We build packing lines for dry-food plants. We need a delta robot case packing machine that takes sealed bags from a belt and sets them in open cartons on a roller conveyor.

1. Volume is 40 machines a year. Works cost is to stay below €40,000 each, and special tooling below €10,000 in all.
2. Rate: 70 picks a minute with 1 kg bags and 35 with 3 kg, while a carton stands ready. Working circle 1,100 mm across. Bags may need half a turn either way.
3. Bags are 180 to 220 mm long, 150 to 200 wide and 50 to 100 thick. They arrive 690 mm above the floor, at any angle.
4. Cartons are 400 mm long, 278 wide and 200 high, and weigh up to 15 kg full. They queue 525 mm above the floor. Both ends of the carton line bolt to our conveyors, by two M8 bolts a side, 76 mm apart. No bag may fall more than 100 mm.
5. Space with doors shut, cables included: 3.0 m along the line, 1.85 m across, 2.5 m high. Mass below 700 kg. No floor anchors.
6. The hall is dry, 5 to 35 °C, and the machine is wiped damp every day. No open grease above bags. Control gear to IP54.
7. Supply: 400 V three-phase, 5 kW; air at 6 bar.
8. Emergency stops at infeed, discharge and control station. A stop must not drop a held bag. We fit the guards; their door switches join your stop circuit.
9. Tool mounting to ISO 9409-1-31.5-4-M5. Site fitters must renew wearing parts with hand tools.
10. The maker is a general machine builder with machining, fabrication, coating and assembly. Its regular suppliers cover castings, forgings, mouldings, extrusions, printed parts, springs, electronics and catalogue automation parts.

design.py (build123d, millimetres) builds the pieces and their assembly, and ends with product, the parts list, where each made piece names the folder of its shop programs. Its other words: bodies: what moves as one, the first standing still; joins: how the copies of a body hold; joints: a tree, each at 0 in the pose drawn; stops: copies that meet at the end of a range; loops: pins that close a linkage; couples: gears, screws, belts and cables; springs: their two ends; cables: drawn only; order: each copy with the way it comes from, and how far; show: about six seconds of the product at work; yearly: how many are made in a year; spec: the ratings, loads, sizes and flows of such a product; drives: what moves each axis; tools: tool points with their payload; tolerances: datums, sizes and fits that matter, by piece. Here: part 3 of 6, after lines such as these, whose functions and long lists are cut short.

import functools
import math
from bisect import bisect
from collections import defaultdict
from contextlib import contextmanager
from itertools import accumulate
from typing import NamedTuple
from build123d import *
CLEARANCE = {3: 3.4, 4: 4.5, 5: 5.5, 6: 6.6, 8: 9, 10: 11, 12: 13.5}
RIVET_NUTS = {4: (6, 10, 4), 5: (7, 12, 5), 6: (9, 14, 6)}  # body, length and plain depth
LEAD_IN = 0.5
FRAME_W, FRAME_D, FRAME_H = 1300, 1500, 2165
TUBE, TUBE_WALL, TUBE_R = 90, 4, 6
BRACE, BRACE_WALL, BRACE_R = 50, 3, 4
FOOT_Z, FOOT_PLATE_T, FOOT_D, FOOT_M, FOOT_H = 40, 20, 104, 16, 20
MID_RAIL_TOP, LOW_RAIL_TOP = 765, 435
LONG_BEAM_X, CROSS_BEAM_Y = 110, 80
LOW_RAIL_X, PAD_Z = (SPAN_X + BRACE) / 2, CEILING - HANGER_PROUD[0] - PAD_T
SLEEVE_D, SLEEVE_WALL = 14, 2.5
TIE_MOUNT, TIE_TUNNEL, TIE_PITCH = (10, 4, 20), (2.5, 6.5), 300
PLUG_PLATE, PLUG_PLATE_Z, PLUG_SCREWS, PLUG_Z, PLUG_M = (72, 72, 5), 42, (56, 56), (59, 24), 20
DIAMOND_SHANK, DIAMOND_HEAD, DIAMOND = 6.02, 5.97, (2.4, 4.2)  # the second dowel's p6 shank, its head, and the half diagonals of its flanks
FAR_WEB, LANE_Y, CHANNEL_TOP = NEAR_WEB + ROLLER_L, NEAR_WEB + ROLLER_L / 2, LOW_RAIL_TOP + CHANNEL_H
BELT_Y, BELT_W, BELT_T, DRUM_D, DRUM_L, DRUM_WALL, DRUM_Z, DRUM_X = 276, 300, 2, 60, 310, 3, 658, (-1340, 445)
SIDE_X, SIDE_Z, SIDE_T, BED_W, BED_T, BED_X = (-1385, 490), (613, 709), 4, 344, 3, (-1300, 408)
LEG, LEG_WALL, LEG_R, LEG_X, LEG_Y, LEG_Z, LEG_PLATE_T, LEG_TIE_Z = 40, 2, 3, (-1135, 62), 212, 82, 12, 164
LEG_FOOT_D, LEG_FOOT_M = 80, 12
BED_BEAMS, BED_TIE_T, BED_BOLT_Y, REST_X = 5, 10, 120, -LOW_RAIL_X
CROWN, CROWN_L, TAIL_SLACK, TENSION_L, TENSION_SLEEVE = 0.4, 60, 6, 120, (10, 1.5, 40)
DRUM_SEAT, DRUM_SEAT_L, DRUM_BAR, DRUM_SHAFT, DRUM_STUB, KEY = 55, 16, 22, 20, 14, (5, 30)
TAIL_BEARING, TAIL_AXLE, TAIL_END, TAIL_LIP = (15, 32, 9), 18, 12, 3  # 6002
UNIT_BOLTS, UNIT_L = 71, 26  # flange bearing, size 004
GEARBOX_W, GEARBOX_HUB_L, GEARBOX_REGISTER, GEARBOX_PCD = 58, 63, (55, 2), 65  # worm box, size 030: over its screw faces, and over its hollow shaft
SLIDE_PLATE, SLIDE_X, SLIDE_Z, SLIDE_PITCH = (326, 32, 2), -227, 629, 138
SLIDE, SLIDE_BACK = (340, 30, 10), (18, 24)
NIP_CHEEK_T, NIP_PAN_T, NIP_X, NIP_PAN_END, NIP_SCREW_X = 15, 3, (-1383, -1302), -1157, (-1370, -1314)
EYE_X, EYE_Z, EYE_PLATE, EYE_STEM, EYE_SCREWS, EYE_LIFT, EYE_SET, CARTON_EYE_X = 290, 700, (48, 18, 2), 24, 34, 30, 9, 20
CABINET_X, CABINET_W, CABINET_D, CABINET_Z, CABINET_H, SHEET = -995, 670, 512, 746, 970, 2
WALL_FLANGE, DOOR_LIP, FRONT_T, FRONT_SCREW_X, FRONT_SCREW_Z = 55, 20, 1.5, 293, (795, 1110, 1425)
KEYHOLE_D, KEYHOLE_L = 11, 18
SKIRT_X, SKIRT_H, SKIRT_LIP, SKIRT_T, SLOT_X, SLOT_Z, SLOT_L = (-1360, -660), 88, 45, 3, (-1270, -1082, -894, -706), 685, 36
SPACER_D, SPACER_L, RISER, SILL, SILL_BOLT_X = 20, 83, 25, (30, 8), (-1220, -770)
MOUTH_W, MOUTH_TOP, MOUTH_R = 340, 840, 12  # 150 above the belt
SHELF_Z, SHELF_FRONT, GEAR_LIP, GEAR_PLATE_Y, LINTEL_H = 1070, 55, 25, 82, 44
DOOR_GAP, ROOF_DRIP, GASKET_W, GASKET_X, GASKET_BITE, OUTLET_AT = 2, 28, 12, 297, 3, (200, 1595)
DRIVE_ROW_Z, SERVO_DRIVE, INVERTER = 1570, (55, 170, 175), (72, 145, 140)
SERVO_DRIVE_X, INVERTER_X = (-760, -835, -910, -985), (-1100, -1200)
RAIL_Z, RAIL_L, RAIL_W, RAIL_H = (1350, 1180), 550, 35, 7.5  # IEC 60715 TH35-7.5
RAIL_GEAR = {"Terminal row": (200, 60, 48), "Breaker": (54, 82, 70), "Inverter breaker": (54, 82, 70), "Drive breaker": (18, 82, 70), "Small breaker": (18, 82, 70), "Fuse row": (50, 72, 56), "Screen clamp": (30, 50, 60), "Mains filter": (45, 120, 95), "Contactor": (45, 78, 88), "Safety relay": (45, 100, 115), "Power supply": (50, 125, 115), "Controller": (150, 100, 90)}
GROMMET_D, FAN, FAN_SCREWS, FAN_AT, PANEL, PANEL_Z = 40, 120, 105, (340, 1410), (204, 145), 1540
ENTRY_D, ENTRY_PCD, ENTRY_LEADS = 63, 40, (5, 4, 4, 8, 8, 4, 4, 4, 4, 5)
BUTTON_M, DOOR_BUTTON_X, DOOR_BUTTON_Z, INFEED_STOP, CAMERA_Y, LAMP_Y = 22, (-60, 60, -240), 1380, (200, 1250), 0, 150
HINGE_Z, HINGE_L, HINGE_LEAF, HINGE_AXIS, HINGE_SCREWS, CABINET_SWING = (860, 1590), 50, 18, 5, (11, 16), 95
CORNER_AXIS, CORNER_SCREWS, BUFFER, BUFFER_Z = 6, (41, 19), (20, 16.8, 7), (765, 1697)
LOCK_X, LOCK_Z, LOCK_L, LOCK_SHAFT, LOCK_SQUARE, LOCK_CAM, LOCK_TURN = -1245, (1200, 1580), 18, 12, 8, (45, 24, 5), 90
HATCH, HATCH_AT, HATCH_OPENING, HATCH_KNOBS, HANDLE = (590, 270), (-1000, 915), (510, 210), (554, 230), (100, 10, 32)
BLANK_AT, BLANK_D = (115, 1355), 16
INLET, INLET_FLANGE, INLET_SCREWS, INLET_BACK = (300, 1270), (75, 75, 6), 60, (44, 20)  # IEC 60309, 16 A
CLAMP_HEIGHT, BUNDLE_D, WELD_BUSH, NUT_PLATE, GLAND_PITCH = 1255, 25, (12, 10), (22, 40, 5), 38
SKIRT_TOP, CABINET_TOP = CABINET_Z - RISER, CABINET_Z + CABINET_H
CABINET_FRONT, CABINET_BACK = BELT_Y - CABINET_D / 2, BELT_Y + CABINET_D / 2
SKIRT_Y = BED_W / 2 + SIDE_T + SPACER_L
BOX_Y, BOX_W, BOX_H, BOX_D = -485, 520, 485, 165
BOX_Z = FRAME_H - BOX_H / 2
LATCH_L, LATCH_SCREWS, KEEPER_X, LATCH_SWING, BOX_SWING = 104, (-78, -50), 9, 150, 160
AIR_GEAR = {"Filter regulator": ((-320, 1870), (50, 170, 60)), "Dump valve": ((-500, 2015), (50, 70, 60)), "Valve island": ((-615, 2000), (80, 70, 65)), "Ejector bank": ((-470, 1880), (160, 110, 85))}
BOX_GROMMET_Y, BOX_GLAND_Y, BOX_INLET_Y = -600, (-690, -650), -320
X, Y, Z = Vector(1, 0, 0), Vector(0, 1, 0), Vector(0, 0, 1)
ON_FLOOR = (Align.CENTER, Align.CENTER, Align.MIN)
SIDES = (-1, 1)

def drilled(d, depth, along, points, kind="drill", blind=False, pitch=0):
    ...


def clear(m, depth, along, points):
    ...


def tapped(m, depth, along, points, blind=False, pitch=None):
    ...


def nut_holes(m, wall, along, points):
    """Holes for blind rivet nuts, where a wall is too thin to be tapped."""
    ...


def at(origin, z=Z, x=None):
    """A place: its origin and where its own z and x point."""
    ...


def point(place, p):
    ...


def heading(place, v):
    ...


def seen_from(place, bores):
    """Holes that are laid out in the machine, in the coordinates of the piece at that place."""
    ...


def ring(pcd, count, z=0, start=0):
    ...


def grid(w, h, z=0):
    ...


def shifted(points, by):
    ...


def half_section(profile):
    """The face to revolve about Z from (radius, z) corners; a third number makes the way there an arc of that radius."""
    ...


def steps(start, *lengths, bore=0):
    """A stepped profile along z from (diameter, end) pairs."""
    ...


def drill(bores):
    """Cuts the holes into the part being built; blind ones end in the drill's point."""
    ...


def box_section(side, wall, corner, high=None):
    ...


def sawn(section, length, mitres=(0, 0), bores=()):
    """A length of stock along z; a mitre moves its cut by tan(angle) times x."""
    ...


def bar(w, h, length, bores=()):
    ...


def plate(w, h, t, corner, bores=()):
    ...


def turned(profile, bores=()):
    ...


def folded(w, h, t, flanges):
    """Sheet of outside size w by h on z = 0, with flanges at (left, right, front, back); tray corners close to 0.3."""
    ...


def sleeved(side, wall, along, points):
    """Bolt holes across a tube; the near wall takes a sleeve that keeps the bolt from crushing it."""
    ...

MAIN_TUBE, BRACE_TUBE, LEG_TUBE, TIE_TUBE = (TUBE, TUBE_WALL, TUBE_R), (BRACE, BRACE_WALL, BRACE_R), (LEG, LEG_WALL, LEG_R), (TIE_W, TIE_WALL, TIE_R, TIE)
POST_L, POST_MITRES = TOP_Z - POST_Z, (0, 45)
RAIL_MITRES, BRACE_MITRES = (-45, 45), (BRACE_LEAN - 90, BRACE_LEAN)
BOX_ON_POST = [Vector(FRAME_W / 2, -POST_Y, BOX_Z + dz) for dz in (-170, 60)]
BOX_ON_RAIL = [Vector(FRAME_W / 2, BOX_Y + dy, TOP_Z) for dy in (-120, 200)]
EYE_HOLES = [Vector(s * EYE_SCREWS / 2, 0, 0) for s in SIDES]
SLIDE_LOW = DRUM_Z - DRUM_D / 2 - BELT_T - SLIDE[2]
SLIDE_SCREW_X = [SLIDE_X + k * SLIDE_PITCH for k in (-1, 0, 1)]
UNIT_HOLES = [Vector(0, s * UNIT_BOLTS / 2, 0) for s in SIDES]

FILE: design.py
BED_TIE_BORES = tapped(8, BED_TIE_T, Y, [(0, -BED_TIE_T / 2, BED_W / 2 + s * BED_BOLT_Y) for s in SIDES])
LEG_TOP_Z = SIDE_Z[0] - LEG / 2
LEG_L, REST_L = LEG_TOP_Z - LEG_Z, LEG_TOP_Z - LOW_RAIL_TOP
STAND_TOP_BORES = sleeved(LEG, LEG_WALL, X, [(-LEG / 2, 0, LEG_Y + s * BED_BOLT_Y) for s in SIDES])
LEG_PLATE_BORES = tapped(LEG_FOOT_M, LEG_PLATE_T, Z, [(0, 0, 0)])
SLIDE_BORES = tapped(5, SLIDE_BACK[0], X, [(0, SLIDE_Z - SLIDE_LOW, x - SLIDE_X) for x in SLIDE_SCREW_X])


def make_bed_tie():
    return bar(LEG, BED_TIE_T, BED_W, BED_TIE_BORES)


def make_stand_leg():
    return sawn(box_section(*LEG_TUBE), LEG_L, POST_MITRES)


def make_rest_leg():
    """Carries a third stand top on the frame's low rail, which fixes the belt to the robot"""
    return sawn(box_section(*LEG_TUBE), REST_L, POST_MITRES)


def make_stand_top():
    return sawn(box_section(*LEG_TUBE), 2 * LEG_Y, RAIL_MITRES, STAND_TOP_BORES)


def make_stand_sleeve():
    return turned(steps(0, (SLEEVE_D, LEG - LEG_WALL), bore=SLEEVE_D - 2 * SLEEVE_WALL))


def make_stand_tie():
    return sawn(box_section(*LEG_TUBE), 2 * LEG_Y - LEG)


def make_leg_plate():
    return plate(LEG, LEG, LEG_PLATE_T, LEG_R, LEG_PLATE_BORES)


def slide_outline():
    (_, w, h), (back, top) = SLIDE, SLIDE_BACK
    return [(0, 0), (w, 0), (w, h), (back, h), (back, top), (0, top)]


def make_return_slide():
    """Holds up the edge of the belt's lower run"""
    with BuildPart() as slide:
        with BuildSketch():
            Polygon(*slide_outline(), align=None)
        extrude(amount=SLIDE[0] / 2, both=True)
        drill(SLIDE_BORES)
    return slide.part


def make_slide_plate():
    w, h, t = SLIDE_PLATE
    return plate(w, h, t, h / 2 - 4, clear(5, t, Z, [X * (x - SLIDE_X) for x in SLIDE_SCREW_X]))


NIP_Y = (BED_W - NIP_CHEEK_T) / 2
NIP_CHEEK_BORES = tapped(8, NIP_CHEEK_T, Z, shifted(UNIT_HOLES, Vector(DRUM_X[0], DRUM_Z))) + tapped(5, 11, Y, [(x, SIDE_Z[0], NIP_CHEEK_T / 2) for x in NIP_SCREW_X], blind=True)


def make_nip_cheek():
    """Fills the slot beside the drive drum, and takes the bearing's screws; drawn at the machine's x and height"""
    with BuildPart() as cheek:
        with BuildSketch():
            with Locations((NIP_X[0], SIDE_Z[0])):
                RectangleRounded(NIP_X[1] - NIP_X[0], SIDE_Z[1] - SIDE_Z[0], 3, align=Align.MIN)
            SlotCenterPoint((NIP_X[1], DRUM_Z), (DRUM_X[0], DRUM_Z), DRUM_BAR + 2, mode=Mode.SUBTRACT)
        extrude(amount=NIP_CHEEK_T)
        drill(NIP_CHEEK_BORES)
    return cheek.part


NIP_PAN_AT = Pos((NIP_X[0] + NIP_PAN_END) / 2, BELT_Y, SIDE_Z[0] - NIP_PAN_T)
NIP_SCREWS = [Vector(x, BELT_Y + s * NIP_Y, SIDE_Z[0] - NIP_PAN_T) for x in NIP_SCREW_X for s in SIDES]


def make_nip_pan():
    """Keeps fingers 180 from where the lower run meets the drive drum"""
    return plate(NIP_PAN_END - NIP_X[0], BED_W + 2 * SIDE_T, NIP_PAN_T, 6, seen_from(NIP_PAN_AT, clear(5, NIP_PAN_T, Z, NIP_SCREWS)))


# Drums, each drawn about the belt's middle
DRUM_END, DRUM_SEAT_END = DRUM_L / 2, DRUM_L / 2 - DRUM_SEAT_L
DRUM_HUB_PROFILE = [(DRUM_BAR / 2 + 0.1, 0), (DRUM_SEAT / 2 - 0.05 - LEAD_IN, 0), (DRUM_SEAT / 2 - 0.05, LEAD_IN), (DRUM_SEAT / 2 - 0.05, DRUM_SEAT_L - 3), (DRUM_BAR / 2 + 0.1, DRUM_SEAT_L - 3)]
TAIL_CUP_PROFILE = [(TAIL_BEARING[1] / 2 + LEAD_IN, 0), (DRUM_SEAT / 2 - 1, 0), (DRUM_SEAT / 2 - 0.04, 2), (DRUM_SEAT / 2 - 0.04, DRUM_SEAT_L), (TAIL_AXLE / 2 + 4, DRUM_SEAT_L), (TAIL_AXLE / 2 + 4, DRUM_SEAT_L - TAIL_LIP), (TAIL_BEARING[1] / 2 - 0.01, DRUM_SEAT_L - TAIL_LIP), (TAIL_BEARING[1] / 2 - 0.01, LEAD_IN)]
TAIL_SHOULDER, TENSION_Y = DRUM_END - TAIL_LIP - TAIL_BEARING[2], (DRUM_L + BED_W) / 4
TAIL_HALF = [(TAIL_AXLE / 2, TAIL_SHOULDER), (TAIL_BEARING[0] / 2, TAIL_SHOULDER), (TAIL_BEARING[0] / 2, BED_W / 2 - 0.2 - LEAD_IN), (TAIL_BEARING[0] / 2 - LEAD_IN, BED_W / 2 - 0.2), (TAIL_END / 2, BED_W / 2 - 0.2), (TAIL_END / 2, BED_W / 2 + SIDE_T), (0, BED_W / 2 + SIDE_T)]
TAIL_BORES = tapped(6, TAIL_BEARING[0], -X, [(TAIL_BEARING[0] / 2, 0, s * TENSION_Y) for s in SIDES])
UNIT_FACE = BED_W / 2 + SIDE_T

JOURNAL, SHAFT_FROM, SHAFT_STEP = UNIT_FACE + 0.8, -UNIT_FACE - UNIT_L - 2, UNIT_FACE + UNIT_L + 2.5
SHAFT_TO, GEARBOX_MID = SHAFT_STEP + GEARBOX_HUB_L - 2, SHAFT_STEP + GEARBOX_HUB_L / 2
KEY_Z, KEYWAY_DEPTH = (SHAFT_STEP + SHAFT_TO) / 2, 3
SHAFT_PROFILE = [(0, SHAFT_FROM), (DRUM_SHAFT / 2 - 1, SHAFT_FROM), (DRUM_SHAFT / 2, SHAFT_FROM + 1), (DRUM_SHAFT / 2, -JOURNAL), (DRUM_BAR / 2, -JOURNAL), (DRUM_BAR / 2, JOURNAL), (DRUM_SHAFT / 2, JOURNAL), (DRUM_SHAFT / 2, SHAFT_STEP - 1), (DRUM_SHAFT / 2 - 1, SHAFT_STEP), (DRUM_STUB / 2, SHAFT_STEP), (DRUM_STUB / 2, SHAFT_TO - 1), (DRUM_STUB / 2 - 1, SHAFT_TO), (0, SHAFT_TO)]


def make_drum_shell():
    """Crowned, so that the belt keeps to the middle."""
    half = [(DRUM_D / 2, DRUM_END - CROWN_L), (DRUM_D / 2 - CROWN, DRUM_END), (0, DRUM_END)]
    with BuildPart() as shell:
        revolve(half_section([*[(r, -z) for r, z in half[::-1]], *half]), Axis.Z)
        revolve(half_section(steps(-DRUM_END, (DRUM_SEAT, -DRUM_SEAT_END), (DRUM_D - 2 * DRUM_WALL, DRUM_SEAT_END), (DRUM_SEAT, DRUM_END))), Axis.Z, mode=Mode.SUBTRACT)
    return shell.part


def make_drum_hub():
    return turned(DRUM_HUB_PROFILE)


def make_tail_cup():
    return turned(TAIL_CUP_PROFILE)


def make_tail_axle():
    return turned([*[(r, -z) for r, z in TAIL_HALF[::-1]], *TAIL_HALF], TAIL_BORES)


def make_tension_sleeve():
    """Carries the lock nut out past drum and side plate, where a spanner has room all round"""
    d, wall, length = TENSION_SLEEVE
    return turned(steps(0, (d, length), bore=d - 2 * wall))


def key_outline(press=0):
    with BuildSketch(at((0, DRUM_STUB / 2 - KEYWAY_DEPTH, KEY_Z), Y, Z)) as outline:
        SlotOverall(KEY[1], KEY[0] + press)
    return outline.sketch


def make_drum_shaft():
    with BuildPart() as shaft:
        revolve(half_section(SHAFT_PROFILE), Axis.Z)
        extrude(key_outline(), KEY[0], mode=Mode.SUBTRACT)
    return shaft.part


def make_drum_key():
    with BuildPart() as key:
        extrude(key_outline(0.02), KEY[0])
    return key.part


UNIT_TAP = tapped(5, 6, -X, [(16, 0, UNIT_L - 4)])


def make_flange_bearing():
    with BuildPart() as housing:
        with BuildSketch() as outline:
            Polygon((27, -8), (27, 8), (8, 45), (-8, 45), (-27, 8), (-27, -8), (-8, -45), (8, -45), align=None)
            fillet(outline.vertices(), 8)
        extrude(amount=8)
        Cylinder(24, UNIT_L - 8, align=ON_FLOOR)
        revolve(half_section(steps(0, (28.06, 4.95), (34.06, 13.05), (28.06, UNIT_L))), Axis.Z, mode=Mode.SUBTRACT)
        drill(clear(8, 8, Z, UNIT_HOLES))
    return housing.part


def make_flange_bearing_ring():
    return turned(steps(1, (28, 5), (34, 13), (28, UNIT_L - 7.5), (32, UNIT_L), bore=DRUM_SHAFT), UNIT_TAP)


GEARBOX_FROM, GEARBOX_FACE, WORM_OFFSET, WORM_WHEEL = GEARBOX_MID - GEARBOX_W / 2, GEARBOX_MID + GEARBOX_W / 2, 30, (50, 20)
GEARBOX_HOLES = ring(GEARBOX_PCD, 4, GEARBOX_FACE, 45)
GEARBOX_TAPS = tapped(6, 11, -Z, GEARBOX_HOLES)


def worm_wheel(play=0):
    """The hollow shaft's outside, with the worm wheel on it."""
    (d, w), end = WORM_WHEEL, SHAFT_STEP + GEARBOX_HUB_L
    return (25 + play, GEARBOX_MID - (w + play) / 2), (d + play, GEARBOX_MID + (w + play) / 2), (25 + play, end)


def make_belt_gearmotor():
    """Worm gearbox, size 030, with its motor and tracking encoder; each screw face has a register."""
    with BuildPart() as motor:
        with BuildSketch(Plane.XY.offset(GEARBOX_FROM)):
            with Locations((0, -6)):
                RectangleRounded(82, 94, 12)
        extrude(amount=GEARBOX_W)
        with Locations(Z * GEARBOX_MID):
            Cylinder(GEARBOX_REGISTER[0] / 2, GEARBOX_W + 2 * GEARBOX_REGISTER[1])
        with Locations(at((-40, -WORM_OFFSET, GEARBOX_MID), -X)):
            Cylinder(22, 20, align=ON_FLOOR)
        with Locations(at((-58, -WORM_OFFSET, GEARBOX_MID), -X)):
            Cylinder(48, 125, align=ON_FLOOR)
        revolve(half_section(steps(SHAFT_STEP, *worm_wheel(0.08))), Axis.Z, mode=Mode.SUBTRACT)
        drill(GEARBOX_TAPS)
    return motor.part


TORQUE_EYE, TORQUE_POST_L = Vector(SLOT_X[0] - DRUM_X[0], DRUM_Z - SLOT_Z), GEARBOX_FACE - UNIT_FACE
TORQUE_ARM_BORES = clear(6, SKIRT_T, Z, shifted(GEARBOX_HOLES, -Z * GEARBOX_FACE))
TORQUE_POST_BORES = tapped(8, 18, -Z, [Z * TORQUE_POST_L], blind=True)


def make_torque_arm():
    """Sits on the gearbox's register, round its hollow shaft, and holds it against the torque post"""
    with BuildPart() as arm:
        with BuildSketch():
            Circle(42)
            SlotCenterPoint(TORQUE_EYE / 2, TORQUE_EYE, 26)
            Circle(GEARBOX_REGISTER[0] / 2 + 0.2, mode=Mode.SUBTRACT)
        extrude(amount=SKIRT_T)
        drill(TORQUE_ARM_BORES + clear(8, SKIRT_T, Z, [TORQUE_EYE]))
    return arm.part


def make_torque_post():
    """Ends level with the gearbox's outer screw face"""
    return turned(steps(0, (SPACER_D, TORQUE_POST_L)), TORQUE_POST_BORES)


def make_belt_motor_sleeve():
    with BuildPart() as sleeve:
        revolve(half_section(steps(SHAFT_STEP, *worm_wheel(), bore=DRUM_STUB + 0.02)), Axis.Z)
        Box(KEY[0] + 0.04, DRUM_STUB / 2 + 2.3, SHAFT_STEP + GEARBOX_HUB_L, align=(Align.CENTER, Align.MIN, Align.MIN), mode=Mode.SUBTRACT)
    return sleeve.part


def make_belt():
    with BuildPart() as belt:
        with BuildSketch():
            SlotCenterToCenter(DRUM_X[1] - DRUM_X[0], DRUM_D + 2 * BELT_T)
            SlotCenterToCenter(DRUM_X[1] - DRUM_X[0], DRUM_D, mode=Mode.SUBTRACT)
        extrude(amount=BELT_W / 2, both=True)
    return belt.part


def make_sensor_bracket():
    """Its slot lets the photocell down for flat bags."""
    with BuildPart() as bracket:
        with BuildSketch():
            RectangleRounded(*EYE_PLATE[:2], 3)
            RectangleRounded(EYE_STEM, EYE_LIFT + EYE_STEM / 2 + 2, 3, align=(Align.CENTER, Align.MIN))
            SlotCenterPoint((0, EYE_LIFT - EYE_SET / 2), (0, EYE_LIFT), 12.4, mode=Mode.SUBTRACT)
        extrude(amount=EYE_PLATE[2])
        drill(clear(4, EYE_PLATE[2], Z, EYE_HOLES))
    return bracket.part


def make_photocell():
    return turned(steps(-12, (12, 28), (9, 34)))


# ---------------------------------------------------------------- cabinet and valve box

CABINET_SIDES = (CABINET_X - CABINET_W / 2, CABINET_X + CABINET_W / 2)
CABINET_MID = CABINET_Z + CABINET_H / 2
SPACER_BORES = tapped(8, 18, -Z, [Z * SPACER_L], blind=True)
RISER_Y = SKIRT_Y - RISER / 2
SILL_Y = CABINET_D / 2 - SHEET - SILL[0] / 2
SILL_L = CABINET_W - 6 * SHEET
SILL_BOLT_Y = 243
SILL_BORES = tapped(6, SILL[1], Y, [(SILL_BOLT_Y - SILL_Y, -SILL[1] / 2, x - CABINET_X + SILL_L / 2) for x in SILL_BOLT_X])
RISER_BORES = clear(6, RISER, Y, [(SILL_BOLT_Y - RISER_Y, -RISER / 2, x - CABINET_X + CABINET_W / 2) for x in SILL_BOLT_X])
SKIRT_SPANS = {-1: SKIRT_X, 1: (SLOT_X[0] + 25, SKIRT_X[1])}
SKIRT_AT = {s: at((sum(span) / 2, BELT_Y + s * (SKIRT_Y + SKIRT_T), SKIRT_TOP - SKIRT_H / 2), -Y * s, X * s) for s, span in SKIRT_SPANS.items()}
DRIVE_DRUM_AT = at((DRUM_X[0], BELT_Y, DRUM_Z), Y)


def make_skirt_spacer():
    return turned(steps(0, (SPACER_D, SPACER_L)), SPACER_BORES)


def skirt(side):
    """Carries the cabinet; its slots set the camera's height."""
    place, span = SKIRT_AT[side], SKIRT_SPANS[side]
    with BuildPart() as piece:
        add(folded(span[1] - span[0], SKIRT_H, SKIRT_T, (0, 0, 0, SKIRT_LIP)))
        with BuildSketch():
            with Locations(*[point(place.inverse(), (x, place.position.Y, SLOT_Z - SLOT_L / 2)) for x in SLOT_X if x > span[0]]):
                SlotCenterToCenter(SLOT_L, CLEARANCE[8], rotation=90)
        extrude(amount=SKIRT_T, mode=Mode.SUBTRACT)
        drill(seen_from(place, clear(6, SKIRT_T, -Z, [(x, BELT_Y + side * SILL_BOLT_Y, SKIRT_TOP) for x in SILL_BOLT_X])))
    return piece.part


def make_front_skirt():
    return skirt(-1)


def make_rear_skirt():
    """Ends short of the belt's gearmotor"""
    return skirt(1)


def make_riser():
    return bar(RISER, RISER, CABINET_W, RISER_BORES)


def make_sill():
    return bar(*SILL, SILL_L, SILL_BORES)


# A hinge's own x points off the wall, and its y toward the door. A latch's z points off the wall, and its x toward the door.
HINGE_HOLES = {side: [Vector(-HINGE_AXIS, side * HINGE_SCREWS[0], s * HINGE_SCREWS[1]) for s in SIDES] for side in SIDES}
LATCH_HOLES, KEEPER_HOLES = [X * x for x in LATCH_SCREWS], [Vector(KEEPER_X, s * 12, 0) for s in SIDES]
BOX_SEAM = FRAME_W / 2 + BOX_D
DOOR_FACE = CABINET_BACK + DOOR_GAP + DOOR_LIP
CABINET_HINGES = [at((CABINET_SIDES[1] - CORNER_AXIS, DOOR_FACE + CORNER_AXIS, z)) for z in HINGE_Z]
# The holes of each leaf, and the way off the sheet that it lies on
FLAT_LEAVES = {side: (HINGE_HOLES[side], X) for side in SIDES}
CORNER_LEAVES = {-1: ([Vector(CORNER_AXIS, -CORNER_SCREWS[0], s * HINGE_SCREWS[1]) for s in SIDES], X), 1: ([Vector(-CORNER_SCREWS[1], -CORNER_AXIS, s * HINGE_SCREWS[1]) for s in SIDES], Y)}
BOX_HINGES = [at((BOX_SEAM, BOX_Y + BOX_W / 2 + HINGE_AXIS, BOX_Z + s * 150), -Z, Y) for s in SIDES]
BOX_LATCH = at((BOX_SEAM, BOX_Y - BOX_W / 2, BOX_Z), -Y)


def hinge_holes(hinges, leaf):
    holes, up = leaf
    return [b for place in hinges for b in nut_holes(4, SHEET, heading(place, -up), [point(place, p) for p in holes])]


def latch_holes(place, holes):
    return nut_holes(4, SHEET, heading(place, -Z), [point(place, p) for p in holes])


WALL_AT = {s: at((x, BELT_Y, CABINET_MID), -X * s, Y) for s, x in zip(SIDES, CABINET_SIDES)}
FRONT_SCREWS = {s: [Vector(CABINET_X + s * FRONT_SCREW_X, CABINET_FRONT, z) for z in FRONT_SCREW_Z] for s in SIDES}
FAN_PLACE = at((CABINET_SIDES[0] + SHEET, *FAN_AT), X, Y)
INLET_AT, INFEED_STOP_AT, BLANK_PLACE = at((CABINET_SIDES[0], *INLET), -X), at((CABINET_SIDES[0], *INFEED_STOP), -X), at((CABINET_SIDES[1], *BLANK_AT), X)
INLET_HOLES = grid(INLET_SCREWS, INLET_SCREWS)
LEFT_WALL_BORES = seen_from(WALL_AT[-1], nut_holes(5, SHEET, X, [point(INLET_AT, p) for p in INLET_HOLES]))
RIGHT_WALL_BORES = seen_from(WALL_AT[1], hinge_holes(CABINET_HINGES, CORNER_LEAVES[-1]))
WALL_FLANGES, DOOR_FLANGES = (WALL_FLANGE, WALL_FLANGE, 0, 0), (DOOR_LIP,) * 4


def vents(place, length, count):
    """Air slots, too narrow for a finger."""
    with BuildSketch(Plane(place)) as slots:
        with GridLocations(0, 12, 1, count):
            SlotOverall(length, 5)
    return slots.sketch


def mouth(side):
    """The bags' way through an end wall."""
    with BuildSketch() as opening:
        with Locations(point(WALL_AT[side].inverse(), (CABINET_SIDES[side > 0], BELT_Y, CABINET_Z))):
            RectangleRounded(MOUTH_W, 2 * (MOUTH_TOP - CABINET_Z), MOUTH_R)
    return opening.sketch


def make_left_wall():
    with BuildPart() as wall:
        add(folded(CABINET_D, CABINET_H, SHEET, WALL_FLANGES))
        extrude(mouth(-1), SHEET, mode=Mode.SUBTRACT)
        # Fan inlet, mains entry and the infeed's stop button
        extrude(vents(WALL_AT[-1].inverse() * FAN_PLACE, 84, 8), -SHEET, mode=Mode.SUBTRACT)
        drill(LEFT_WALL_BORES + seen_from(WALL_AT[-1], clear(5, SHEET, Y, FRONT_SCREWS[-1]) + clear(4, SHEET, -X, [point(FAN_PLACE, p) for p in grid(FAN_SCREWS, FAN_SCREWS)]) + drilled(INLET_BACK[0] + 2, SHEET, X, [INLET_AT.position]) + drilled(BUTTON_M + 0.4, SHEET, X, [INFEED_STOP_AT.position])))
    return wall.part


def make_right_wall():
    with BuildPart() as wall:
        add(folded(CABINET_D, CABINET_H, SHEET, WALL_FLANGES))
        extrude(mouth(1), SHEET, mode=Mode.SUBTRACT)
        drill(RIGHT_WALL_BORES + seen_from(WALL_AT[1], clear(5, SHEET, Y, FRONT_SCREWS[1]) + drilled(BLANK_D, SHEET, -X, [BLANK_PLACE.position])))
    return wall.part


FRONT_AT = at((CABINET_X, CABINET_FRONT, CABINET_MID), -Y)
ROOF_GLANDS, SHELF_ENTRY = [Vector(135 + k * GLAND_PITCH, 55 - row * GLAND_PITCH, 0) for row, k in ((1, -1), (1, 0), (0, -1), (0, 0), (0, 1))], Vector(-270, 150, 0)


def make_front_panel():
    """Hangs on its six screws by keyholes, and lifts off once they are loosened."""
    with BuildPart() as panel:
        with BuildSketch():
            RectangleRounded(CABINET_W - 2 * SHEET, CABINET_H, 2)
            with Locations(*[point(FRONT_AT.inverse(), p - Z * KEYHOLE_L) for p in FRONT_SCREWS[-1] + FRONT_SCREWS[1]]):
                Circle(KEYHOLE_D / 2, mode=Mode.SUBTRACT)
                SlotCenterPoint(Y * KEYHOLE_L / 2, Y * KEYHOLE_L, CLEARANCE[5], mode=Mode.SUBTRACT)
        extrude(amount=FRONT_T)
    return panel.part


NUT_PLATE_BORES = tapped(5, NUT_PLATE[2], Z, [(0, 0, 0)])


def make_nut_plate():
    return plate(*NUT_PLATE, 3, NUT_PLATE_BORES)


def make_cabinet_roof():
    """Runs on over the door, so that water drips clear of it."""
    with BuildPart() as roof:
        with BuildSketch():
            with Locations(Y * ROOF_DRIP / 2):
                RectangleRounded(CABINET_W, CABINET_D + ROOF_DRIP, 2 * SHEET)
        extrude(amount=SHEET)
        drill(drilled(PLUG_M + 0.4, SHEET, Z, ROOF_GLANDS))
    return roof.part


INNER_W = CABINET_W - 2 * SHEET
SHELF_AT = at((CABINET_X, BELT_Y, SHELF_Z))
CAMERA_HOLES, LAMP_HOLES = [X * s * 10 for s in SIDES], [X * s * 150 for s in SIDES]


def make_shelf():
    """Floor of the control compartment, over the camera tunnel; it is seal-welded all round"""
    with BuildPart() as shelf:
        with BuildSketch():
            with Locations(Y * (SHELF_FRONT - BELT_Y)):
                RectangleRounded(INNER_W, CABINET_BACK - SHEET - SHELF_FRONT, SHEET, align=(Align.CENTER, Align.MIN))
        extrude(amount=SHEET)
        drill(clear(3, SHEET, Z, CAMERA_HOLES) + clear(5, SHEET, Z, [p + Y * s * LAMP_Y for p in LAMP_HOLES for s in SIDES]) + drilled(ENTRY_D, SHEET, Z, [SHELF_ENTRY]))
    return shelf.part


ENTRY_HOLES = ring(ENTRY_PCD, len(ENTRY_LEADS))


def make_cable_entry():
    """Each lead pierces a membrane of its own, which seals and grips it"""
    return turned(steps(-3, (ENTRY_D + 4, 0), (ENTRY_D, SHEET), (ENTRY_D + 8, SHEET + 3)), [b for d, p in zip(ENTRY_LEADS, ENTRY_HOLES) for b in drilled(d, SHEET + 6, Z, [p - Z * 3])])


LINTEL_Z = (SHELF_Z, CABINET_TOP - LINTEL_H / 2)


def make_lintel():
    """Two of these and the walls' flanges make the face that the door's gasket presses on"""
    return plate(CABINET_W - 2 * WALL_FLANGE, LINTEL_H, SHEET, 0.5)


def make_door_gasket():
    """A hollow rubber strip round the control compartment, at its free height; the locks squeeze it by its bite"""
    w, h, high = 2 * GASKET_X, LINTEL_Z[1] - LINTEL_Z[0], DOOR_FACE - SHEET - CABINET_BACK + GASKET_BITE
    with BuildPart() as gasket:
        for grow, low, top, mode in ((GASKET_W, 0, high, Mode.ADD), (GASKET_W - 4, 2, high - 2, Mode.SUBTRACT)):
            with BuildSketch(Plane.XY.offset(low)):
                RectangleRounded(w + grow, h + grow, 20 + grow / 2)
                RectangleRounded(w - grow, h - grow, 20 - grow / 2, mode=Mode.SUBTRACT)
            extrude(amount=top - low, mode=mode)
    return gasket.part


GEAR_PLATE_H = CABINET_TOP - SHELF_Z - SHEET
GEAR_PLATE_AT = at((CABINET_X, GEAR_PLATE_Y, CABINET_TOP - GEAR_PLATE_H / 2), -Y)
SERVO_DRIVES = [at((x, GEAR_PLATE_Y, DRIVE_ROW_Z), Y, -X) for x in SERVO_DRIVE_X]
INVERTERS = [at((x, GEAR_PLATE_Y, DRIVE_ROW_Z), Y, -X) for x in INVERTER_X]
RAILS, RAIL_HOLES = [at((CABINET_X, GEAR_PLATE_Y, z), Y, -X) for z in RAIL_Z], [X * k * 250 for k in (-1, 0, 1)]
EAR_L, EAR_T, RAIL_GAP, LUG_T, WASHER_T = 14, 4, 4, 1.2, 0.6
RAIL_ROWS = (
    ("Mains filter", "Contactor 0", "Contactor 1", "Inverter breaker", "Small breaker 0", "Drive breaker 2", "Drive breaker 1", "Drive breaker 0", "Screen clamp 0", "Small breaker 1", "Power supply", "Screen clamp 1"),
    ("Terminal row", "Breaker", "Fuse row", "Safety relay", "Controller"),
)


def kind(unit):
    return unit.rstrip(" 012")


def along_rail(rail, row):
    """The place and size of each unit of a row, from the left."""
    sizes = [RAIL_GEAR[kind(unit)] for unit in row]
    return {unit: (rail * Pos(RAIL_L / 2 - end + size[0] / 2, 0, 0), size) for unit, size, end in zip(row, sizes, accumulate(size[0] + RAIL_GAP for size in sizes))}


GEAR_AT = along_rail(RAILS[0], RAIL_ROWS[0]) | along_rail(RAILS[1], RAIL_ROWS[1])
GEAR_AT |= {f"{piece} {k}": (place, size) for piece, places, size in (("Servo drive", SERVO_DRIVES, SERVO_DRIVE), ("Inverter", INVERTERS, INVERTER)) for k, place in enumerate(places)}
PLATE_EARTH, DOOR_EARTH = Vector(CABINET_SIDES[0] + 70, GEAR_PLATE_Y, RAIL_Z[0] + 115), Vector(CABINET_SIDES[1] - 150, DOOR_FACE - SHEET, CLAMP_HEIGHT + 45)
BELT_EARTH, FRAME_EARTH = Vector(REST_X - 30, BELT_Y + UNIT_FACE, SLOT_Z), Vector(REST_X, BELT_Y + LEG_Y + LEG / 2, LEG_TOP_Z - 70)


def ear_holes(size):
    return [Y * s * (size[1] + EAR_L) / 2 for s in SIDES]


GEAR_PLATE_BORES = seen_from(GEAR_PLATE_AT, nut_holes(4, SHEET, -Y, [point(place, p) for places, holes in ((SERVO_DRIVES, ear_holes(SERVO_DRIVE)), (INVERTERS, ear_holes(INVERTER)), (RAILS, RAIL_HOLES)) for place in places for p in holes]))


def make_gear_plate():
    """Mounting plate of the control gear, and the compartment's front wall; it is seal-welded all round"""
    with BuildPart() as panel:
        add(folded(INNER_W, GEAR_PLATE_H, SHEET, (GEAR_LIP, GEAR_LIP, 0, 0)))
        drill(GEAR_PLATE_BORES)
    return panel.part


def eared(size):
    """A bought unit that is screwed to a wall by two ears, drawn without its ports and terminals"""
    with BuildPart() as unit:
        Box(*size, align=ON_FLOOR)
        chamfer(unit.faces().sort_by(Axis.Z)[-1].edges(), 3)
        Box(size[0] - 10, size[1] + 2 * EAR_L, EAR_T, align=ON_FLOOR)
        drill(clear(4, EAR_T, Z, ear_holes(size)))
    return unit.part


def railed(size):
    """A bought unit that snaps on the mounting rail, drawn without its terminals"""
    with BuildPart() as unit:
        with Locations((0, 0, RAIL_H - 2.5)):
            Box(*size, align=ON_FLOOR)
            Box(size[0], RAIL_W - 1, 2.5, align=ON_FLOOR, mode=Mode.SUBTRACT)
        with Locations((0, 0, RAIL_H - 1)):
            Box(size[0], RAIL_W, 1, align=ON_FLOOR, mode=Mode.SUBTRACT)
        with Locations(*[(0, s * size[1] / 2, size[2] + RAIL_H) for s in SIDES]):
            Box(size[0], size[1] / 2.5, size[2] / 2, mode=Mode.SUBTRACT)
    return unit.part


def make_mounting_rail():
    with BuildPart() as rail:
        with BuildSketch(Plane.YZ):
            half = [(13.5, 0), (13.5, RAIL_H - 1), (RAIL_W / 2, RAIL_H - 1), (RAIL_W / 2, RAIL_H), (12.5, RAIL_H), (12.5, 1)]
            Polygon(*half, *[(-y, z) for y, z in half[::-1]], align=None)
        extrude(amount=RAIL_L / 2, both=True)
        drill(clear(4, 1, Z, RAIL_HOLES))
    return rail.part


FAN_TAPS = tapped(4, 10, Z, grid(FAN_SCREWS, FAN_SCREWS))
CAMERA_TAPS, LAMP_TAPS = tapped(3, 6, Z, CAMERA_HOLES), tapped(5, 12, Z, LAMP_HOLES)
PANEL_HOLES = grid(PANEL[0] - 14, PANEL[1] - 14)
PANEL_TAPS = tapped(4, 8, Z, PANEL_HOLES)


def make_fan():
    return plate(FAN, FAN, 38, 6, FAN_TAPS + drilled(FAN - 8, 30, Z, [(0, 0, 0)]) + drilled(22, 8, Z, ring(70, 8, 30)))


def make_outlet_filter():
    return plate(FAN, FAN, 18, 6, FAN_TAPS + drilled(FAN - 8, 10, Z, [(0, 0, 0)]) + drilled(22, 8, Z, ring(70, 8, 10)))


def make_camera():
    with BuildPart() as camera:
        Box(29, 29, 42, align=ON_FLOOR)
        revolve(half_section(steps(42, (26, 52), (32, 84))), Axis.Z)
        drill(CAMERA_TAPS)
    return camera.part


def make_lamp():
    return plate(400, 34, 22, 3, LAMP_TAPS)


def make_touch_panel():
    with BuildPart() as panel:
        with BuildSketch():
            RectangleRounded(*PANEL, 5)
        extrude(amount=10)
        Box(PANEL[0] - 32, PANEL[1] - 32, 30, align=(Align.CENTER, Align.CENTER, Align.MAX))
        drill(PANEL_TAPS)
    return panel.part


def make_stop_button():
    return turned([*steps(-45, (20, -14), (BUTTON_M, 0), (30, 8), (18, 16), (40, 24))[:-1], (14, 30), (0, 30)])


def make_reset_button():
    return turned(steps(-45, (20, -14), (BUTTON_M, 0), (30, 10), (23, 12)))


def make_main_switch():
    with BuildPart() as switch:
        revolve(half_section(steps(-60, (20, -14), (BUTTON_M, 0), (48, 10))), Axis.Z)
        Box(12, 44, 28, align=ON_FLOOR)
    return switch.part


def make_weld_bush():
    return turned(steps(0, WELD_BUSH, bore=5))


def make_earth_lug():
    return turned(steps(0, (11, LUG_T), bore=5.3))


def make_toothed_washer():
    return turned(steps(0, (10, WASHER_T), bore=5.3))


def make_mains_inlet():
    with BuildPart() as inlet:
        add(plate(*INLET_FLANGE, 6, clear(5, INLET_FLANGE[2], Z, INLET_HOLES)))
        revolve(half_section(steps(-INLET_BACK[1], (INLET_BACK[0], 0), (62, 56))), Axis.Z)
        drill(drilled(56, 37, -Z, [Z * 56]))
    return inlet.part


WALL_CLAMP = at((CABINET_SIDES[1] - SHEET, CABINET_BACK - 150, CLAMP_HEIGHT), -X, Y)
DOOR_CLAMP = at((CABINET_SIDES[1] - 210, DOOR_FACE - SHEET, CLAMP_HEIGHT), -Y, -X)
CLAMP_EYE, CLAMP_FOOT, CLAMP_BAND = Z * (BUNDLE_D / 2 + 4), Vector(0, -BUNDLE_D / 2 - 10, WELD_BUSH[1]), (15, 2)


def make_cable_clamp():
    """Grips the door's cables on each side of the hinge"""
    w, t = CLAMP_BAND
    with BuildPart() as clamp:
        with Locations(CLAMP_FOOT + Y * 3):
            Box(w, 20, t, align=ON_FLOOR)
        with Locations(at(CLAMP_EYE, X)):
            Cylinder(BUNDLE_D / 2 + t, w)
            Cylinder(BUNDLE_D / 2, w + 1, mode=Mode.SUBTRACT)
        drill(clear(5, t, Z, [CLAMP_FOOT]))
    return clamp.part


def make_grommet():
    return turned(steps(-3, (GROMMET_D + 4, 0), (GROMMET_D, SHEET), (GROMMET_D + 8, SHEET + 3), bore=GROMMET_D - 6))


def make_blanking_plug():
    return turned(steps(-SHEET - 3, (BLANK_D + 1, -SHEET), (BLANK_D, 0), (BLANK_D + 3, 1.5)))


DOOR_AT, DOOR_H = at((CABINET_X, DOOR_FACE, CABINET_MID), -Y), CABINET_H - 2 * DOOR_GAP
PANEL_AT = at((CABINET_X, DOOR_FACE, PANEL_Z), Y, -X)
OUTLET_PLACE = at((CABINET_X + OUTLET_AT[0], DOOR_FACE - SHEET, OUTLET_AT[1]), -Y)
DOOR_BUTTONS = [at((CABINET_X + x, DOOR_FACE, DOOR_BUTTON_Z), Y) for x in DOOR_BUTTON_X]
LOCKS = [at((LOCK_X, DOOR_FACE, z), Y, -X) for z in LOCK_Z]
HATCH_PLACE, KNOB_HOLES, HANDLE_HOLES = at((HATCH_AT[0], DOOR_FACE, HATCH_AT[1]), Y, -X), grid(*HATCH_KNOBS), [X * s * HANDLE[0] / 2 for s in SIDES]
DOOR_BORES = seen_from(DOOR_AT, hinge_holes(CABINET_HINGES, CORNER_LEAVES[1]) + nut_holes(6, SHEET, -Y, [point(HATCH_PLACE, p) for p in KNOB_HOLES]))


def make_cabinet_door():
    """On the far side, with the operator's panel and the air outlet. It opens by key only; the tunnel is reached through its hatch"""
    with BuildPart() as door:
        add(folded(CABINET_W, DOOR_H, SHEET, DOOR_FLANGES))
        with BuildSketch():
            with Locations((0, PANEL_Z - CABINET_MID)):
                RectangleRounded(PANEL[0] - 30, PANEL[1] - 30, 1)
            with Locations(point(DOOR_AT.inverse(), HATCH_PLACE.position)):
                RectangleRounded(*HATCH_OPENING, 20)
        extrude(amount=SHEET, mode=Mode.SUBTRACT)
        extrude(vents(DOOR_AT.inverse() * OUTLET_PLACE, 84, 8), -SHEET, mode=Mode.SUBTRACT)
        drill(DOOR_BORES + seen_from(DOOR_AT, clear(4, SHEET, -Y, [point(PANEL_AT, p) for p in PANEL_HOLES]) + clear(4, SHEET, Y, [point(OUTLET_PLACE, p) for p in grid(FAN_SCREWS, FAN_SCREWS)]) + drilled(BUTTON_M + 0.4, SHEET, -Y, [p.position for p in DOOR_BUTTONS + LOCKS])))
    return door.part


def make_tunnel_hatch():
    """Opens lens, lamps and belt while the control gear stays sealed. It stands on its lower knobs, and lifts off once the upper two are out"""
    with BuildPart() as hatch:
        with BuildSketch():
            RectangleRounded(*HATCH, 10)
            with Locations(*[p for p in KNOB_HOLES if p.Y < 0]):
                SlotCenterPoint(-Y * HATCH[1] / 4, (0, 0), CLEARANCE[6], mode=Mode.SUBTRACT)
        extrude(amount=FRONT_T)
        drill(clear(6, FRONT_T, Z, [p for p in KNOB_HOLES if p.Y > 0]) + clear(5, FRONT_T, Z, HANDLE_HOLES))
    return hatch.part


HANDLE_TAPS = tapped(5, 12, Z, HANDLE_HOLES)


def make_hatch_handle():
    span, d, high = HANDLE
    with BuildPart() as handle:
        with Locations(*HANDLE_HOLES):
            Cylinder(d / 2, high, align=ON_FLOOR)
        with Locations(at(Z * high, X)):
            Cylinder(d / 2 + 1, span + 3 * d)
        drill(HANDLE_TAPS)
    return handle.part


# A lock's own z points off the door, and its x along the shut cam, which lies behind the left wall's flange
CAM_Z = CABINET_BACK - SHEET - DOOR_FACE - LOCK_CAM[2]
LOCK_TAP = tapped(5, 10, Z, [Z * CAM_Z])


def make_lock_housing():
    with BuildPart() as housing:
        revolve(half_section(steps(-LOCK_L, (BUTTON_M, 0), (28, 5))), Axis.Z)
        revolve(half_section(steps(-LOCK_L, (LOCK_SHAFT + 0.06, -12.05), (16.06, -7.95), (15, 5))), Axis.Z, mode=Mode.SUBTRACT)
    return housing.part


def make_lock_insert():
    """Its double bit lies sunk in the housing, where only the key turns it."""
    with BuildPart() as insert:
        revolve(half_section(steps(CAM_Z + LOCK_CAM[2], (LOCK_SHAFT, -12), (16, -8), (3, 3))), Axis.Z)
        with Locations(Z * -8):
            Box(10, 2, 7, align=ON_FLOOR)
        with Locations(Z * (CAM_Z + 0.2)):
            Box(LOCK_SQUARE, LOCK_SQUARE, LOCK_CAM[2], align=ON_FLOOR)
        drill(LOCK_TAP)
    return insert.part


def make_lock_cam():
    """Its ramps draw the door onto the gasket."""
    reach, w, t = LOCK_CAM
    with BuildPart() as cam:
        with BuildSketch(Plane.XY.offset(CAM_Z)):
            with Locations(X * (reach - w / 2) / 2):
                RectangleRounded(reach + w / 2, w, 2)
            Rectangle(LOCK_SQUARE + 0.05, LOCK_SQUARE + 0.05, mode=Mode.SUBTRACT)
        extrude(amount=t)
        with BuildSketch(Plane.YZ.offset(w / 2)):
            for s in SIDES:
                Polygon(*[(s * w / 2, CAM_Z + t), (s * 2, CAM_Z + t), (s * w / 2, CAM_Z + t - GASKET_BITE - 1)][::s], align=None)
        extrude(amount=reach, mode=Mode.SUBTRACT)
    return cam.part


def hinge_leaf(side, knuckles, pin):
    with BuildPart() as leaf:
        with Locations((-HINGE_AXIS, side * 5, 0)):
            Box(3, HINGE_LEAF - 5, HINGE_L, align=(Align.MIN, Align.MIN if side > 0 else Align.MAX, Align.CENTER))
        for z, length in knuckles:
            with Locations((0, 0, z)):
                Cylinder(4.5, length)
            with Locations((-HINGE_AXIS + 2, side * 3.5, z)):
                Box(2, 5, length)
        Cylinder(2.5 if pin else 2.55, HINGE_L, mode=Mode.ADD if pin else Mode.SUBTRACT)
        drill(clear(4, 3, X, HINGE_HOLES[side]))
    return leaf.part


def make_hinge_wall_leaf():
    return hinge_leaf(-1, [(s * HINGE_L * 3 / 8, HINGE_L / 4) for s in SIDES], True)


def make_hinge_door_leaf():
    return hinge_leaf(1, [(0, HINGE_L / 2 - 0.2)], False)


def make_corner_wall_leaf():
    """Reaches round the door's edge, so that the door swings clear of the rear post."""
    knuckles = [(0, 0, s * HINGE_L * 3 / 8) for s in SIDES]
    with BuildPart() as leaf:
        with Locations((CORNER_AXIS, 1.5, 0)):
            Box(3, CORNER_SCREWS[0] + 9, HINGE_L, align=(Align.MIN, Align.MAX, Align.CENTER))
            Box(0.5, CORNER_AXIS + DOOR_LIP + DOOR_GAP + 1.5, HINGE_L, align=(Align.MIN, Align.MAX, Align.CENTER), mode=Mode.SUBTRACT)
        with Locations(*knuckles):
            Cylinder(4.5, HINGE_L / 4)
            Box(CORNER_AXIS + 3, 3, HINGE_L / 4, align=(Align.MIN, Align.CENTER, Align.CENTER))
        Cylinder(2.5, HINGE_L)
        drill(clear(4, 3, X, CORNER_LEAVES[-1][0]))
    return leaf.part


def make_corner_door_leaf():
    with BuildPart() as leaf:
        with Locations((-5.5, -CORNER_AXIS, 0)):
            Box(CORNER_SCREWS[1] + 2, 3, HINGE_L, align=(Align.MAX, Align.MIN, Align.CENTER))
        with Locations((0, -CORNER_AXIS, 0)):
            Box(6, 3, HINGE_L / 2 - 0.2, align=(Align.MAX, Align.MIN, Align.CENTER))
        Cylinder(4.5, HINGE_L / 2 - 0.2)
        Cylinder(2.55, HINGE_L, mode=Mode.SUBTRACT)
        drill(clear(4, 3, Y, CORNER_LEAVES[1][0]))
    return leaf.part


LATCH_PIVOT = Vector(KEEPER_X + 10 - LATCH_L, 0, 8)


def make_latch_base():
    with BuildPart() as base:
        with Locations((LATCH_PIVOT.X - 14, 0, 0)):
            Box(58, 22, 2, align=(Align.MIN, Align.CENTER, Align.MIN))
        with Locations((LATCH_PIVOT.X - 1, 0, 0)):
            Box(8, 11.9, 12, align=ON_FLOOR)
        with Locations(at(LATCH_PIVOT, Y)):
            Cylinder(2, 22)
        drill(clear(4, 2, Z, LATCH_HOLES))
    return base.part


def make_latch_lever():
    """An over-centre loop that drops over the door's keeper."""
    with BuildPart() as lever:
        with BuildSketch(Plane.XY.offset(LATCH_PIVOT.Z - 4)):
            with Locations((LATCH_PIVOT.X - 4, 0)):
                RectangleRounded(LATCH_L + 2, 22, 1, align=(Align.MIN, Align.CENTER))
                Rectangle(KEEPER_X + 3 - LATCH_PIVOT.X + 4, 12, align=(Align.MIN, Align.CENTER), mode=Mode.SUBTRACT)
        extrude(amount=8)
        with Locations((-28, 0, LATCH_PIVOT.Z + 4)):
            Box(26, 28, 3, align=ON_FLOOR)
        drill(drilled(4.06, 22, Y, [LATCH_PIVOT - Y * 11]))
    return lever.part

def make_latch_keeper():
    """Its ramp lets the loop draw the door onto its gasket."""
    with BuildPart() as keeper:
        with Locations((KEEPER_X, 0, 0)):
            Box(10, 34, 1, align=ON_FLOOR)
        with BuildSketch(Plane.XZ), Locations((KEEPER_X, 0)):
            Polygon((-3, 0), (3, 0), (3, 8), (-1, 16), (-3, 16), align=None)
        extrude(amount=5, both=True)
        drill(clear(4, 1, Z, KEEPER_HOLES))
    return keeper.part


BOX_AT, LID_AT = at((FRAME_W / 2, BOX_Y, BOX_Z), X), at((BOX_SEAM + DOOR_LIP, BOX_Y, BOX_Z), -X)
BOX_FLOOR = BOX_Z - BOX_H / 2
AIR_AT = {name: at((FRAME_W / 2 + SHEET, *place), X) for name, (place, _) in AIR_GEAR.items()}
BOX_GROMMET_AT, BOX_INLET_AT, *BOX_GLANDS = (Vector(FRAME_W / 2 + 55, y, BOX_FLOOR) for y in (BOX_GROMMET_Y, BOX_INLET_Y, *BOX_GLAND_Y))
BOX_BORES = seen_from(BOX_AT, hinge_holes(BOX_HINGES, FLAT_LEAVES[-1]) + latch_holes(BOX_LATCH, LATCH_HOLES) + nut_holes(4, SHEET, -X, [point(AIR_AT[name], p) for name, (_, size) in AIR_GEAR.items() for p in ear_holes(size)]))
LID_BORES = seen_from(LID_AT, hinge_holes(BOX_HINGES, FLAT_LEAVES[1]) + latch_holes(BOX_LATCH, KEEPER_HOLES))


def make_valve_box():
    with BuildPart() as box:
        add(folded(BOX_W, BOX_H, SHEET, (BOX_D,) * 4))
        drill(BOX_BORES + seen_from(BOX_AT, clear(6, SHEET, X, BOX_ON_POST + BOX_ON_RAIL) + drilled(GROMMET_D, SHEET, Z, [BOX_GROMMET_AT]) + drilled(PLUG_M + 0.4, SHEET, Z, [*BOX_GLANDS, BOX_INLET_AT])))
    return box.part


def make_valve_box_door():
    with BuildPart() as door:
        add(folded(BOX_W, BOX_H, SHEET, DOOR_FLANGES))
        drill(LID_BORES)
    return door.part


# ---------------------------------------------------------------- standard fasteners

# Head diameter, head height and key size
HEADS = {
    "ISO4762": {3: (5.5, 3, 2.5), 4: (7, 4, 3), 5: (8.5, 5, 4), 6: (10, 6, 5), 8: (13, 8, 6)},
    "ISO7380": {4: (7.6, 2.2, 2.5), 5: (9.5, 2.75, 3), 6: (10.5, 3.3, 4)},
    "ISO4017": {6: (10, 4, 0), 8: (13, 5.3, 0), 12: (18, 7.5, 0)},
}
NUTS = {"ISO4032": {4: (7, 3.2), 6: (10, 5.2)}, "ISO4035": {12: (18, 6), 16: (24, 8)}, "ISO10511": {4: (7, 3.2, 5), 8: (13, 6.8, 9.2)}}


def make_screw(standard, m, length):
    d, high, key = HEADS[standard][m]
    with BuildPart() as screw:
        if standard == "ISO4017":
            with BuildSketch():
                RegularPolygon(d / 2, 6, major_radius=False)
            extrude(amount=high)
        else:
            crown = (0.3 * d, high) if standard == "ISO7380" else (0.45 * d, high)
            revolve(half_section([(0, 0), (d / 2, 0), (d / 2, (0.25 if standard == "ISO7380" else 0.9) * high), crown, (0, high)]), Axis.Z)
            with BuildSketch(Plane.XY.offset(high)):
                RegularPolygon(key / 2, 6, major_radius=False)
            extrude(amount=-0.55 * high, mode=Mode.SUBTRACT)
        Cylinder(m / 2, length, align=(Align.CENTER, Align.CENTER, Align.MAX))
    return screw.part


def make_set_screw(m, length):
    with BuildPart() as screw:
        revolve(half_section([(0, 0), (m / 2, 0), (m / 2, 0.15 * m - length), (0.35 * m, -length), (0, -length)]), Axis.Z)
        with BuildSketch():
            RegularPolygon(m / 4, 6, major_radius=False)
        extrude(amount=-0.4 * length, mode=Mode.SUBTRACT)
    return screw.part


def make_nut(standard, m):
    flats, high, *collar = NUTS[standard][m]
    with BuildPart() as nut:
        with BuildSketch():
            RegularPolygon(flats / 2, 6, major_radius=False)
            Circle(m / 2, mode=Mode.SUBTRACT)
        extrude(amount=high)
        for top in collar:
            revolve(half_section([(m / 2, high), (0.47 * flats, high), (0.4 * flats, top), (m / 2, top)]), Axis.Z)
    return nut.part


def make_rivet_nut(m):
    """Drawn without its flush head and the bulge that setting raises behind the wall"""
    d, length, plain = RIVET_NUTS[m]
    return turned(steps(-length, (d, 0), bore=m), drilled(m + 0.4, plain, -Z, [(0, 0, 0)]))


def make_washer(bore, outside, t):
    return turned(steps(0, (outside, t), bore=bore))


def make_dowel(d, length):
    return turned([(0, 0), (0.4 * d, 0), (d / 2, 0.6), (d / 2, length - 0.6), (0.4 * d, length), (0, length)])


def make_diamond_pin(d, length):
    """Clocks a reducer plate about its round dowel; the head is relieved toward that dowel"""
    with BuildPart() as pin:
        add(make_dowel(d, length))
        with BuildSketch(Plane.XY.offset(length / 2)):
            Circle(d)
            Polygon((DIAMOND[0], 0), (0, DIAMOND[1]), (-DIAMOND[0], 0), (0, -DIAMOND[1]), align=None, mode=Mode.SUBTRACT)
        extrude(amount=length / 2, mode=Mode.SUBTRACT)
        revolve(half_section(steps(length / 2, (2 * d, length), bore=DIAMOND_HEAD)), Axis.Z, mode=Mode.SUBTRACT)
    return pin.part


def make_push_button():
    with BuildPart() as button:
        revolve(half_section(steps(-14, (9.5, -4), (7, 3), (4, 8))), Axis.Z)
        with BuildSketch():
            RegularPolygon(5, 6, major_radius=False)
        extrude(amount=1.8)
        with Locations((0, 0, -14)):
            Box(6, 0.6, 5.1, align=(Align.CENTER, Align.CENTER, Align.MAX))
    return button.part


# ---------------------------------------------------------------- layout and order of assembly

PLACES, BODIES, JOINS, JOINTS, LOOPS, COUPLES, SPRINGS, STOPS, DRIVES, FASTENERS = defaultdict(list), defaultdict(list, frame=[]), [], [], [], [], [], [], [], {}
BENCHES = [[]]
SCREW_NAMES = {"ISO4762": "Cap screw", "ISO7380": "Button screw", "ISO4017": "Hex bolt", "ISO4026": "Set screw"}
CAP, BUTTON, HEX, GRUB = SCREW_NAMES


def xyz(v):
    return [round(c, 4) for c in Vector(v)]


def copy(piece, place, body="frame"):
    PLACES[piece].append(place)
    BODIES[body].append(name := f"{piece}-{len(PLACES[piece])}")
    return name


def step(names, way=None, travel=30, then=(), **how):
    """From its place, the way out: travel along way, then any further straight moves."""
    moves = {"path": [xyz(move) for move in (way * travel, *then)]} if then else {"from": xyz(way), "travel": travel} if way else {}
    BENCHES[-1].append({"put": list(names), **moves, **how})


def put(piece, place, way=None, travel=30, body="frame", then=(), **joins):
    """One copy in a step of its own; joins name the copies that it is welded, glued or pressed to."""
    name = copy(piece, place, body)
    step([name], way, travel, then)
    JOINS.extend([name, other, how] for how, others in joins.items() for other in others)
    return name


def put_unit(place, parts, way=None, travel=30):
    """The parts of one bought unit, each on its body."""
    names = [copy(piece, place, body) for piece, body in parts]
    step(names, way, travel)
    return names


@contextmanager
def group(name, way, travel=30, then=()):
    """What is put inside is built aside, and then comes in as one."""
    BENCHES.append([])
    yield
    steps_aside = BENCHES.pop()
    BENCHES[-1].append({"group": name, "steps": steps_aside})
    step(["@" + name], way, travel, then)


def screws(standard, m, length, points, up=Z, body="frame", place=Location(), then=(), patch=False):
    """Screws whose heads bear at the points, given in the coordinates of place."""
    piece = f"{SCREW_NAMES[standard]} M{m}x{length}" + " with patch" * patch
    FASTENERS[piece], up = f"{standard} M{m}x{length}" + " with nylon locking patch" * patch, heading(place, up)
    names = [copy(piece, at(point(place, p), up), body) for p in points]
    step(names, up, length + 1, then)
    return names


def nuts(piece, points, up=Z, travel=12, body="frame", place=Location(), then=()):
    up = heading(place, up)
    step([copy(piece, at(point(place, p), up), body) for p in points], up, travel, then)


def rivet_nuts(m, points, up, wall, body="frame", place=Location()):
    up = heading(place, up)
    names = [copy(f"Rivet nut M{m}", at(point(place, p), up), body) for p in points]
    step(names, up, RIVET_NUTS[m][1] + 1)
    JOINS.extend([name, wall, "crimp"] for name in names)


def earth_screw(seat, up, sheet=None, body="frame", travel=30):
    """A lug under a screw of its own; a thin wall gets a welded bush for it."""
    if sheet:
        put("Weld bush", at(seat, up), up, travel, body, weld=[sheet])
        seat += up * WELD_BUSH[1]
    put("Earth lug", at(seat, up), up, travel, body)
    put("Toothed washer", at(seat + up * LUG_T, up), up, travel, body)
    screws(BUTTON, 5, 10, [seat + up * (LUG_T + WASHER_T)], up, body, then=[up * travel])


def stand(piece, x, z):
    """Two legs, and a top with sleeves for the belt's bolts."""
    legs = [put(piece, at((x, BELT_Y + s * LEG_Y, z), Z, Y * s), X, 50) for s in SIDES]
    top = put("Stand top", at((x, BELT_Y - LEG_Y, LEG_TOP_Z), Y, Z), Z, 50, weld=legs)
    for s in SIDES:
        put("Stand sleeve", Pos(x, BELT_Y + s * BED_BOLT_Y, SIDE_Z[0] - LEG), -Z, LEG, weld=[top])
    return legs


def dowels(d, length, points, up, way, body="frame", place=Location(), into=None):
    piece = f"Dowel {d}x{length}"
    FASTENERS[piece] = f"ISO2338 {d}x{length}"
    return [put(piece, at(point(place, p), heading(place, up)), heading(place, way), length, body, press=[into]) for p in points]


def hinge(name, moves, origin, axis, on="frame", **more):
    JOINTS.append({"name": name, "type": "hinge", "on": on, "moves": moves, "at": xyz(origin), "axis": xyz(axis), **more})


def gland(place, body="frame", piece="Cable gland", wall=SHEET, then=()):
    put(piece, place, heading(place, Z), 12, body)
    nuts("Gland nut", [-Z * wall], -Z, body=body, place=place, then=then)


def tie(piece, place, held, body="frame"):
    step([name := copy(piece, place, body)], in_place="tied")
    JOINS.append([name, held, "tie"])


def weld_mounts(name, member):
    """The tie mounts of one run."""
    MOUNTS[name] = [copy("Tie mount", place) for place in RUNS[name].places]
    step(MOUNTS[name], RUNS[name].up, 10)
    JOINS.extend([mount, member, "weld"] for mount in MOUNTS[name])


def levelling_foot(name, x, y, plate_z, m):
    with group(f"{name} {x:.0f} {y:.0f}", -Z, 80):
        step([copy(f"{name} pad", Pos(x, y, 0)), copy(f"{name} stud", Pos(x, y, FOOT_H))])
        nuts(f"Thin nut M{m}", [(x, y, plate_z - NUTS["ISO4035"][m][1])], travel=90)


class Run(NamedTuple):
    """A straight stretch of a bundle, tied to mounts on one face: its first mount, its way and length, the way off the face, and the bundle's diameter."""

    start: tuple
    along: Vector
    length: float
    up: Vector
    d: float

    @property
    def places(self):
        gaps = math.ceil(self.length / TIE_PITCH)
        return [at(Vector(self.start) + self.along * self.length * k / max(gaps, 1), self.along, self.up.cross(self.along)) for k in range(gaps + 1)]

    def way(self, before=50, after=50):
        """The bundle's middle through each tie, with a corner ahead of the first and one past the last."""
        eyes = [point(place, Y * (TIE_MOUNT[1] + self.d / 2)) for place in self.places]
        return [eyes[0] - self.along * before, *eyes, eyes[-1] + self.along * after]


# Outside the cabinet, fixed cables and tubes are tied every 300 or less along each member, on a face that looks away from the lane
BEAM_FRONT, BEAM_SIDE, LOW_SIDE, LOW_MID, BELT_BACK = -CROSS_BEAM_Y - TUBE / 2, LONG_BEAM_X + TUBE / 2, LOW_RAIL_X + BRACE / 2, LOW_RAIL_TOP - BRACE / 2, BELT_Y + UNIT_FACE
LEAD_LINE, TUBE_LINE, BELT_LINE = FAR_WEB + 15, FAR_WEB + 45, 656
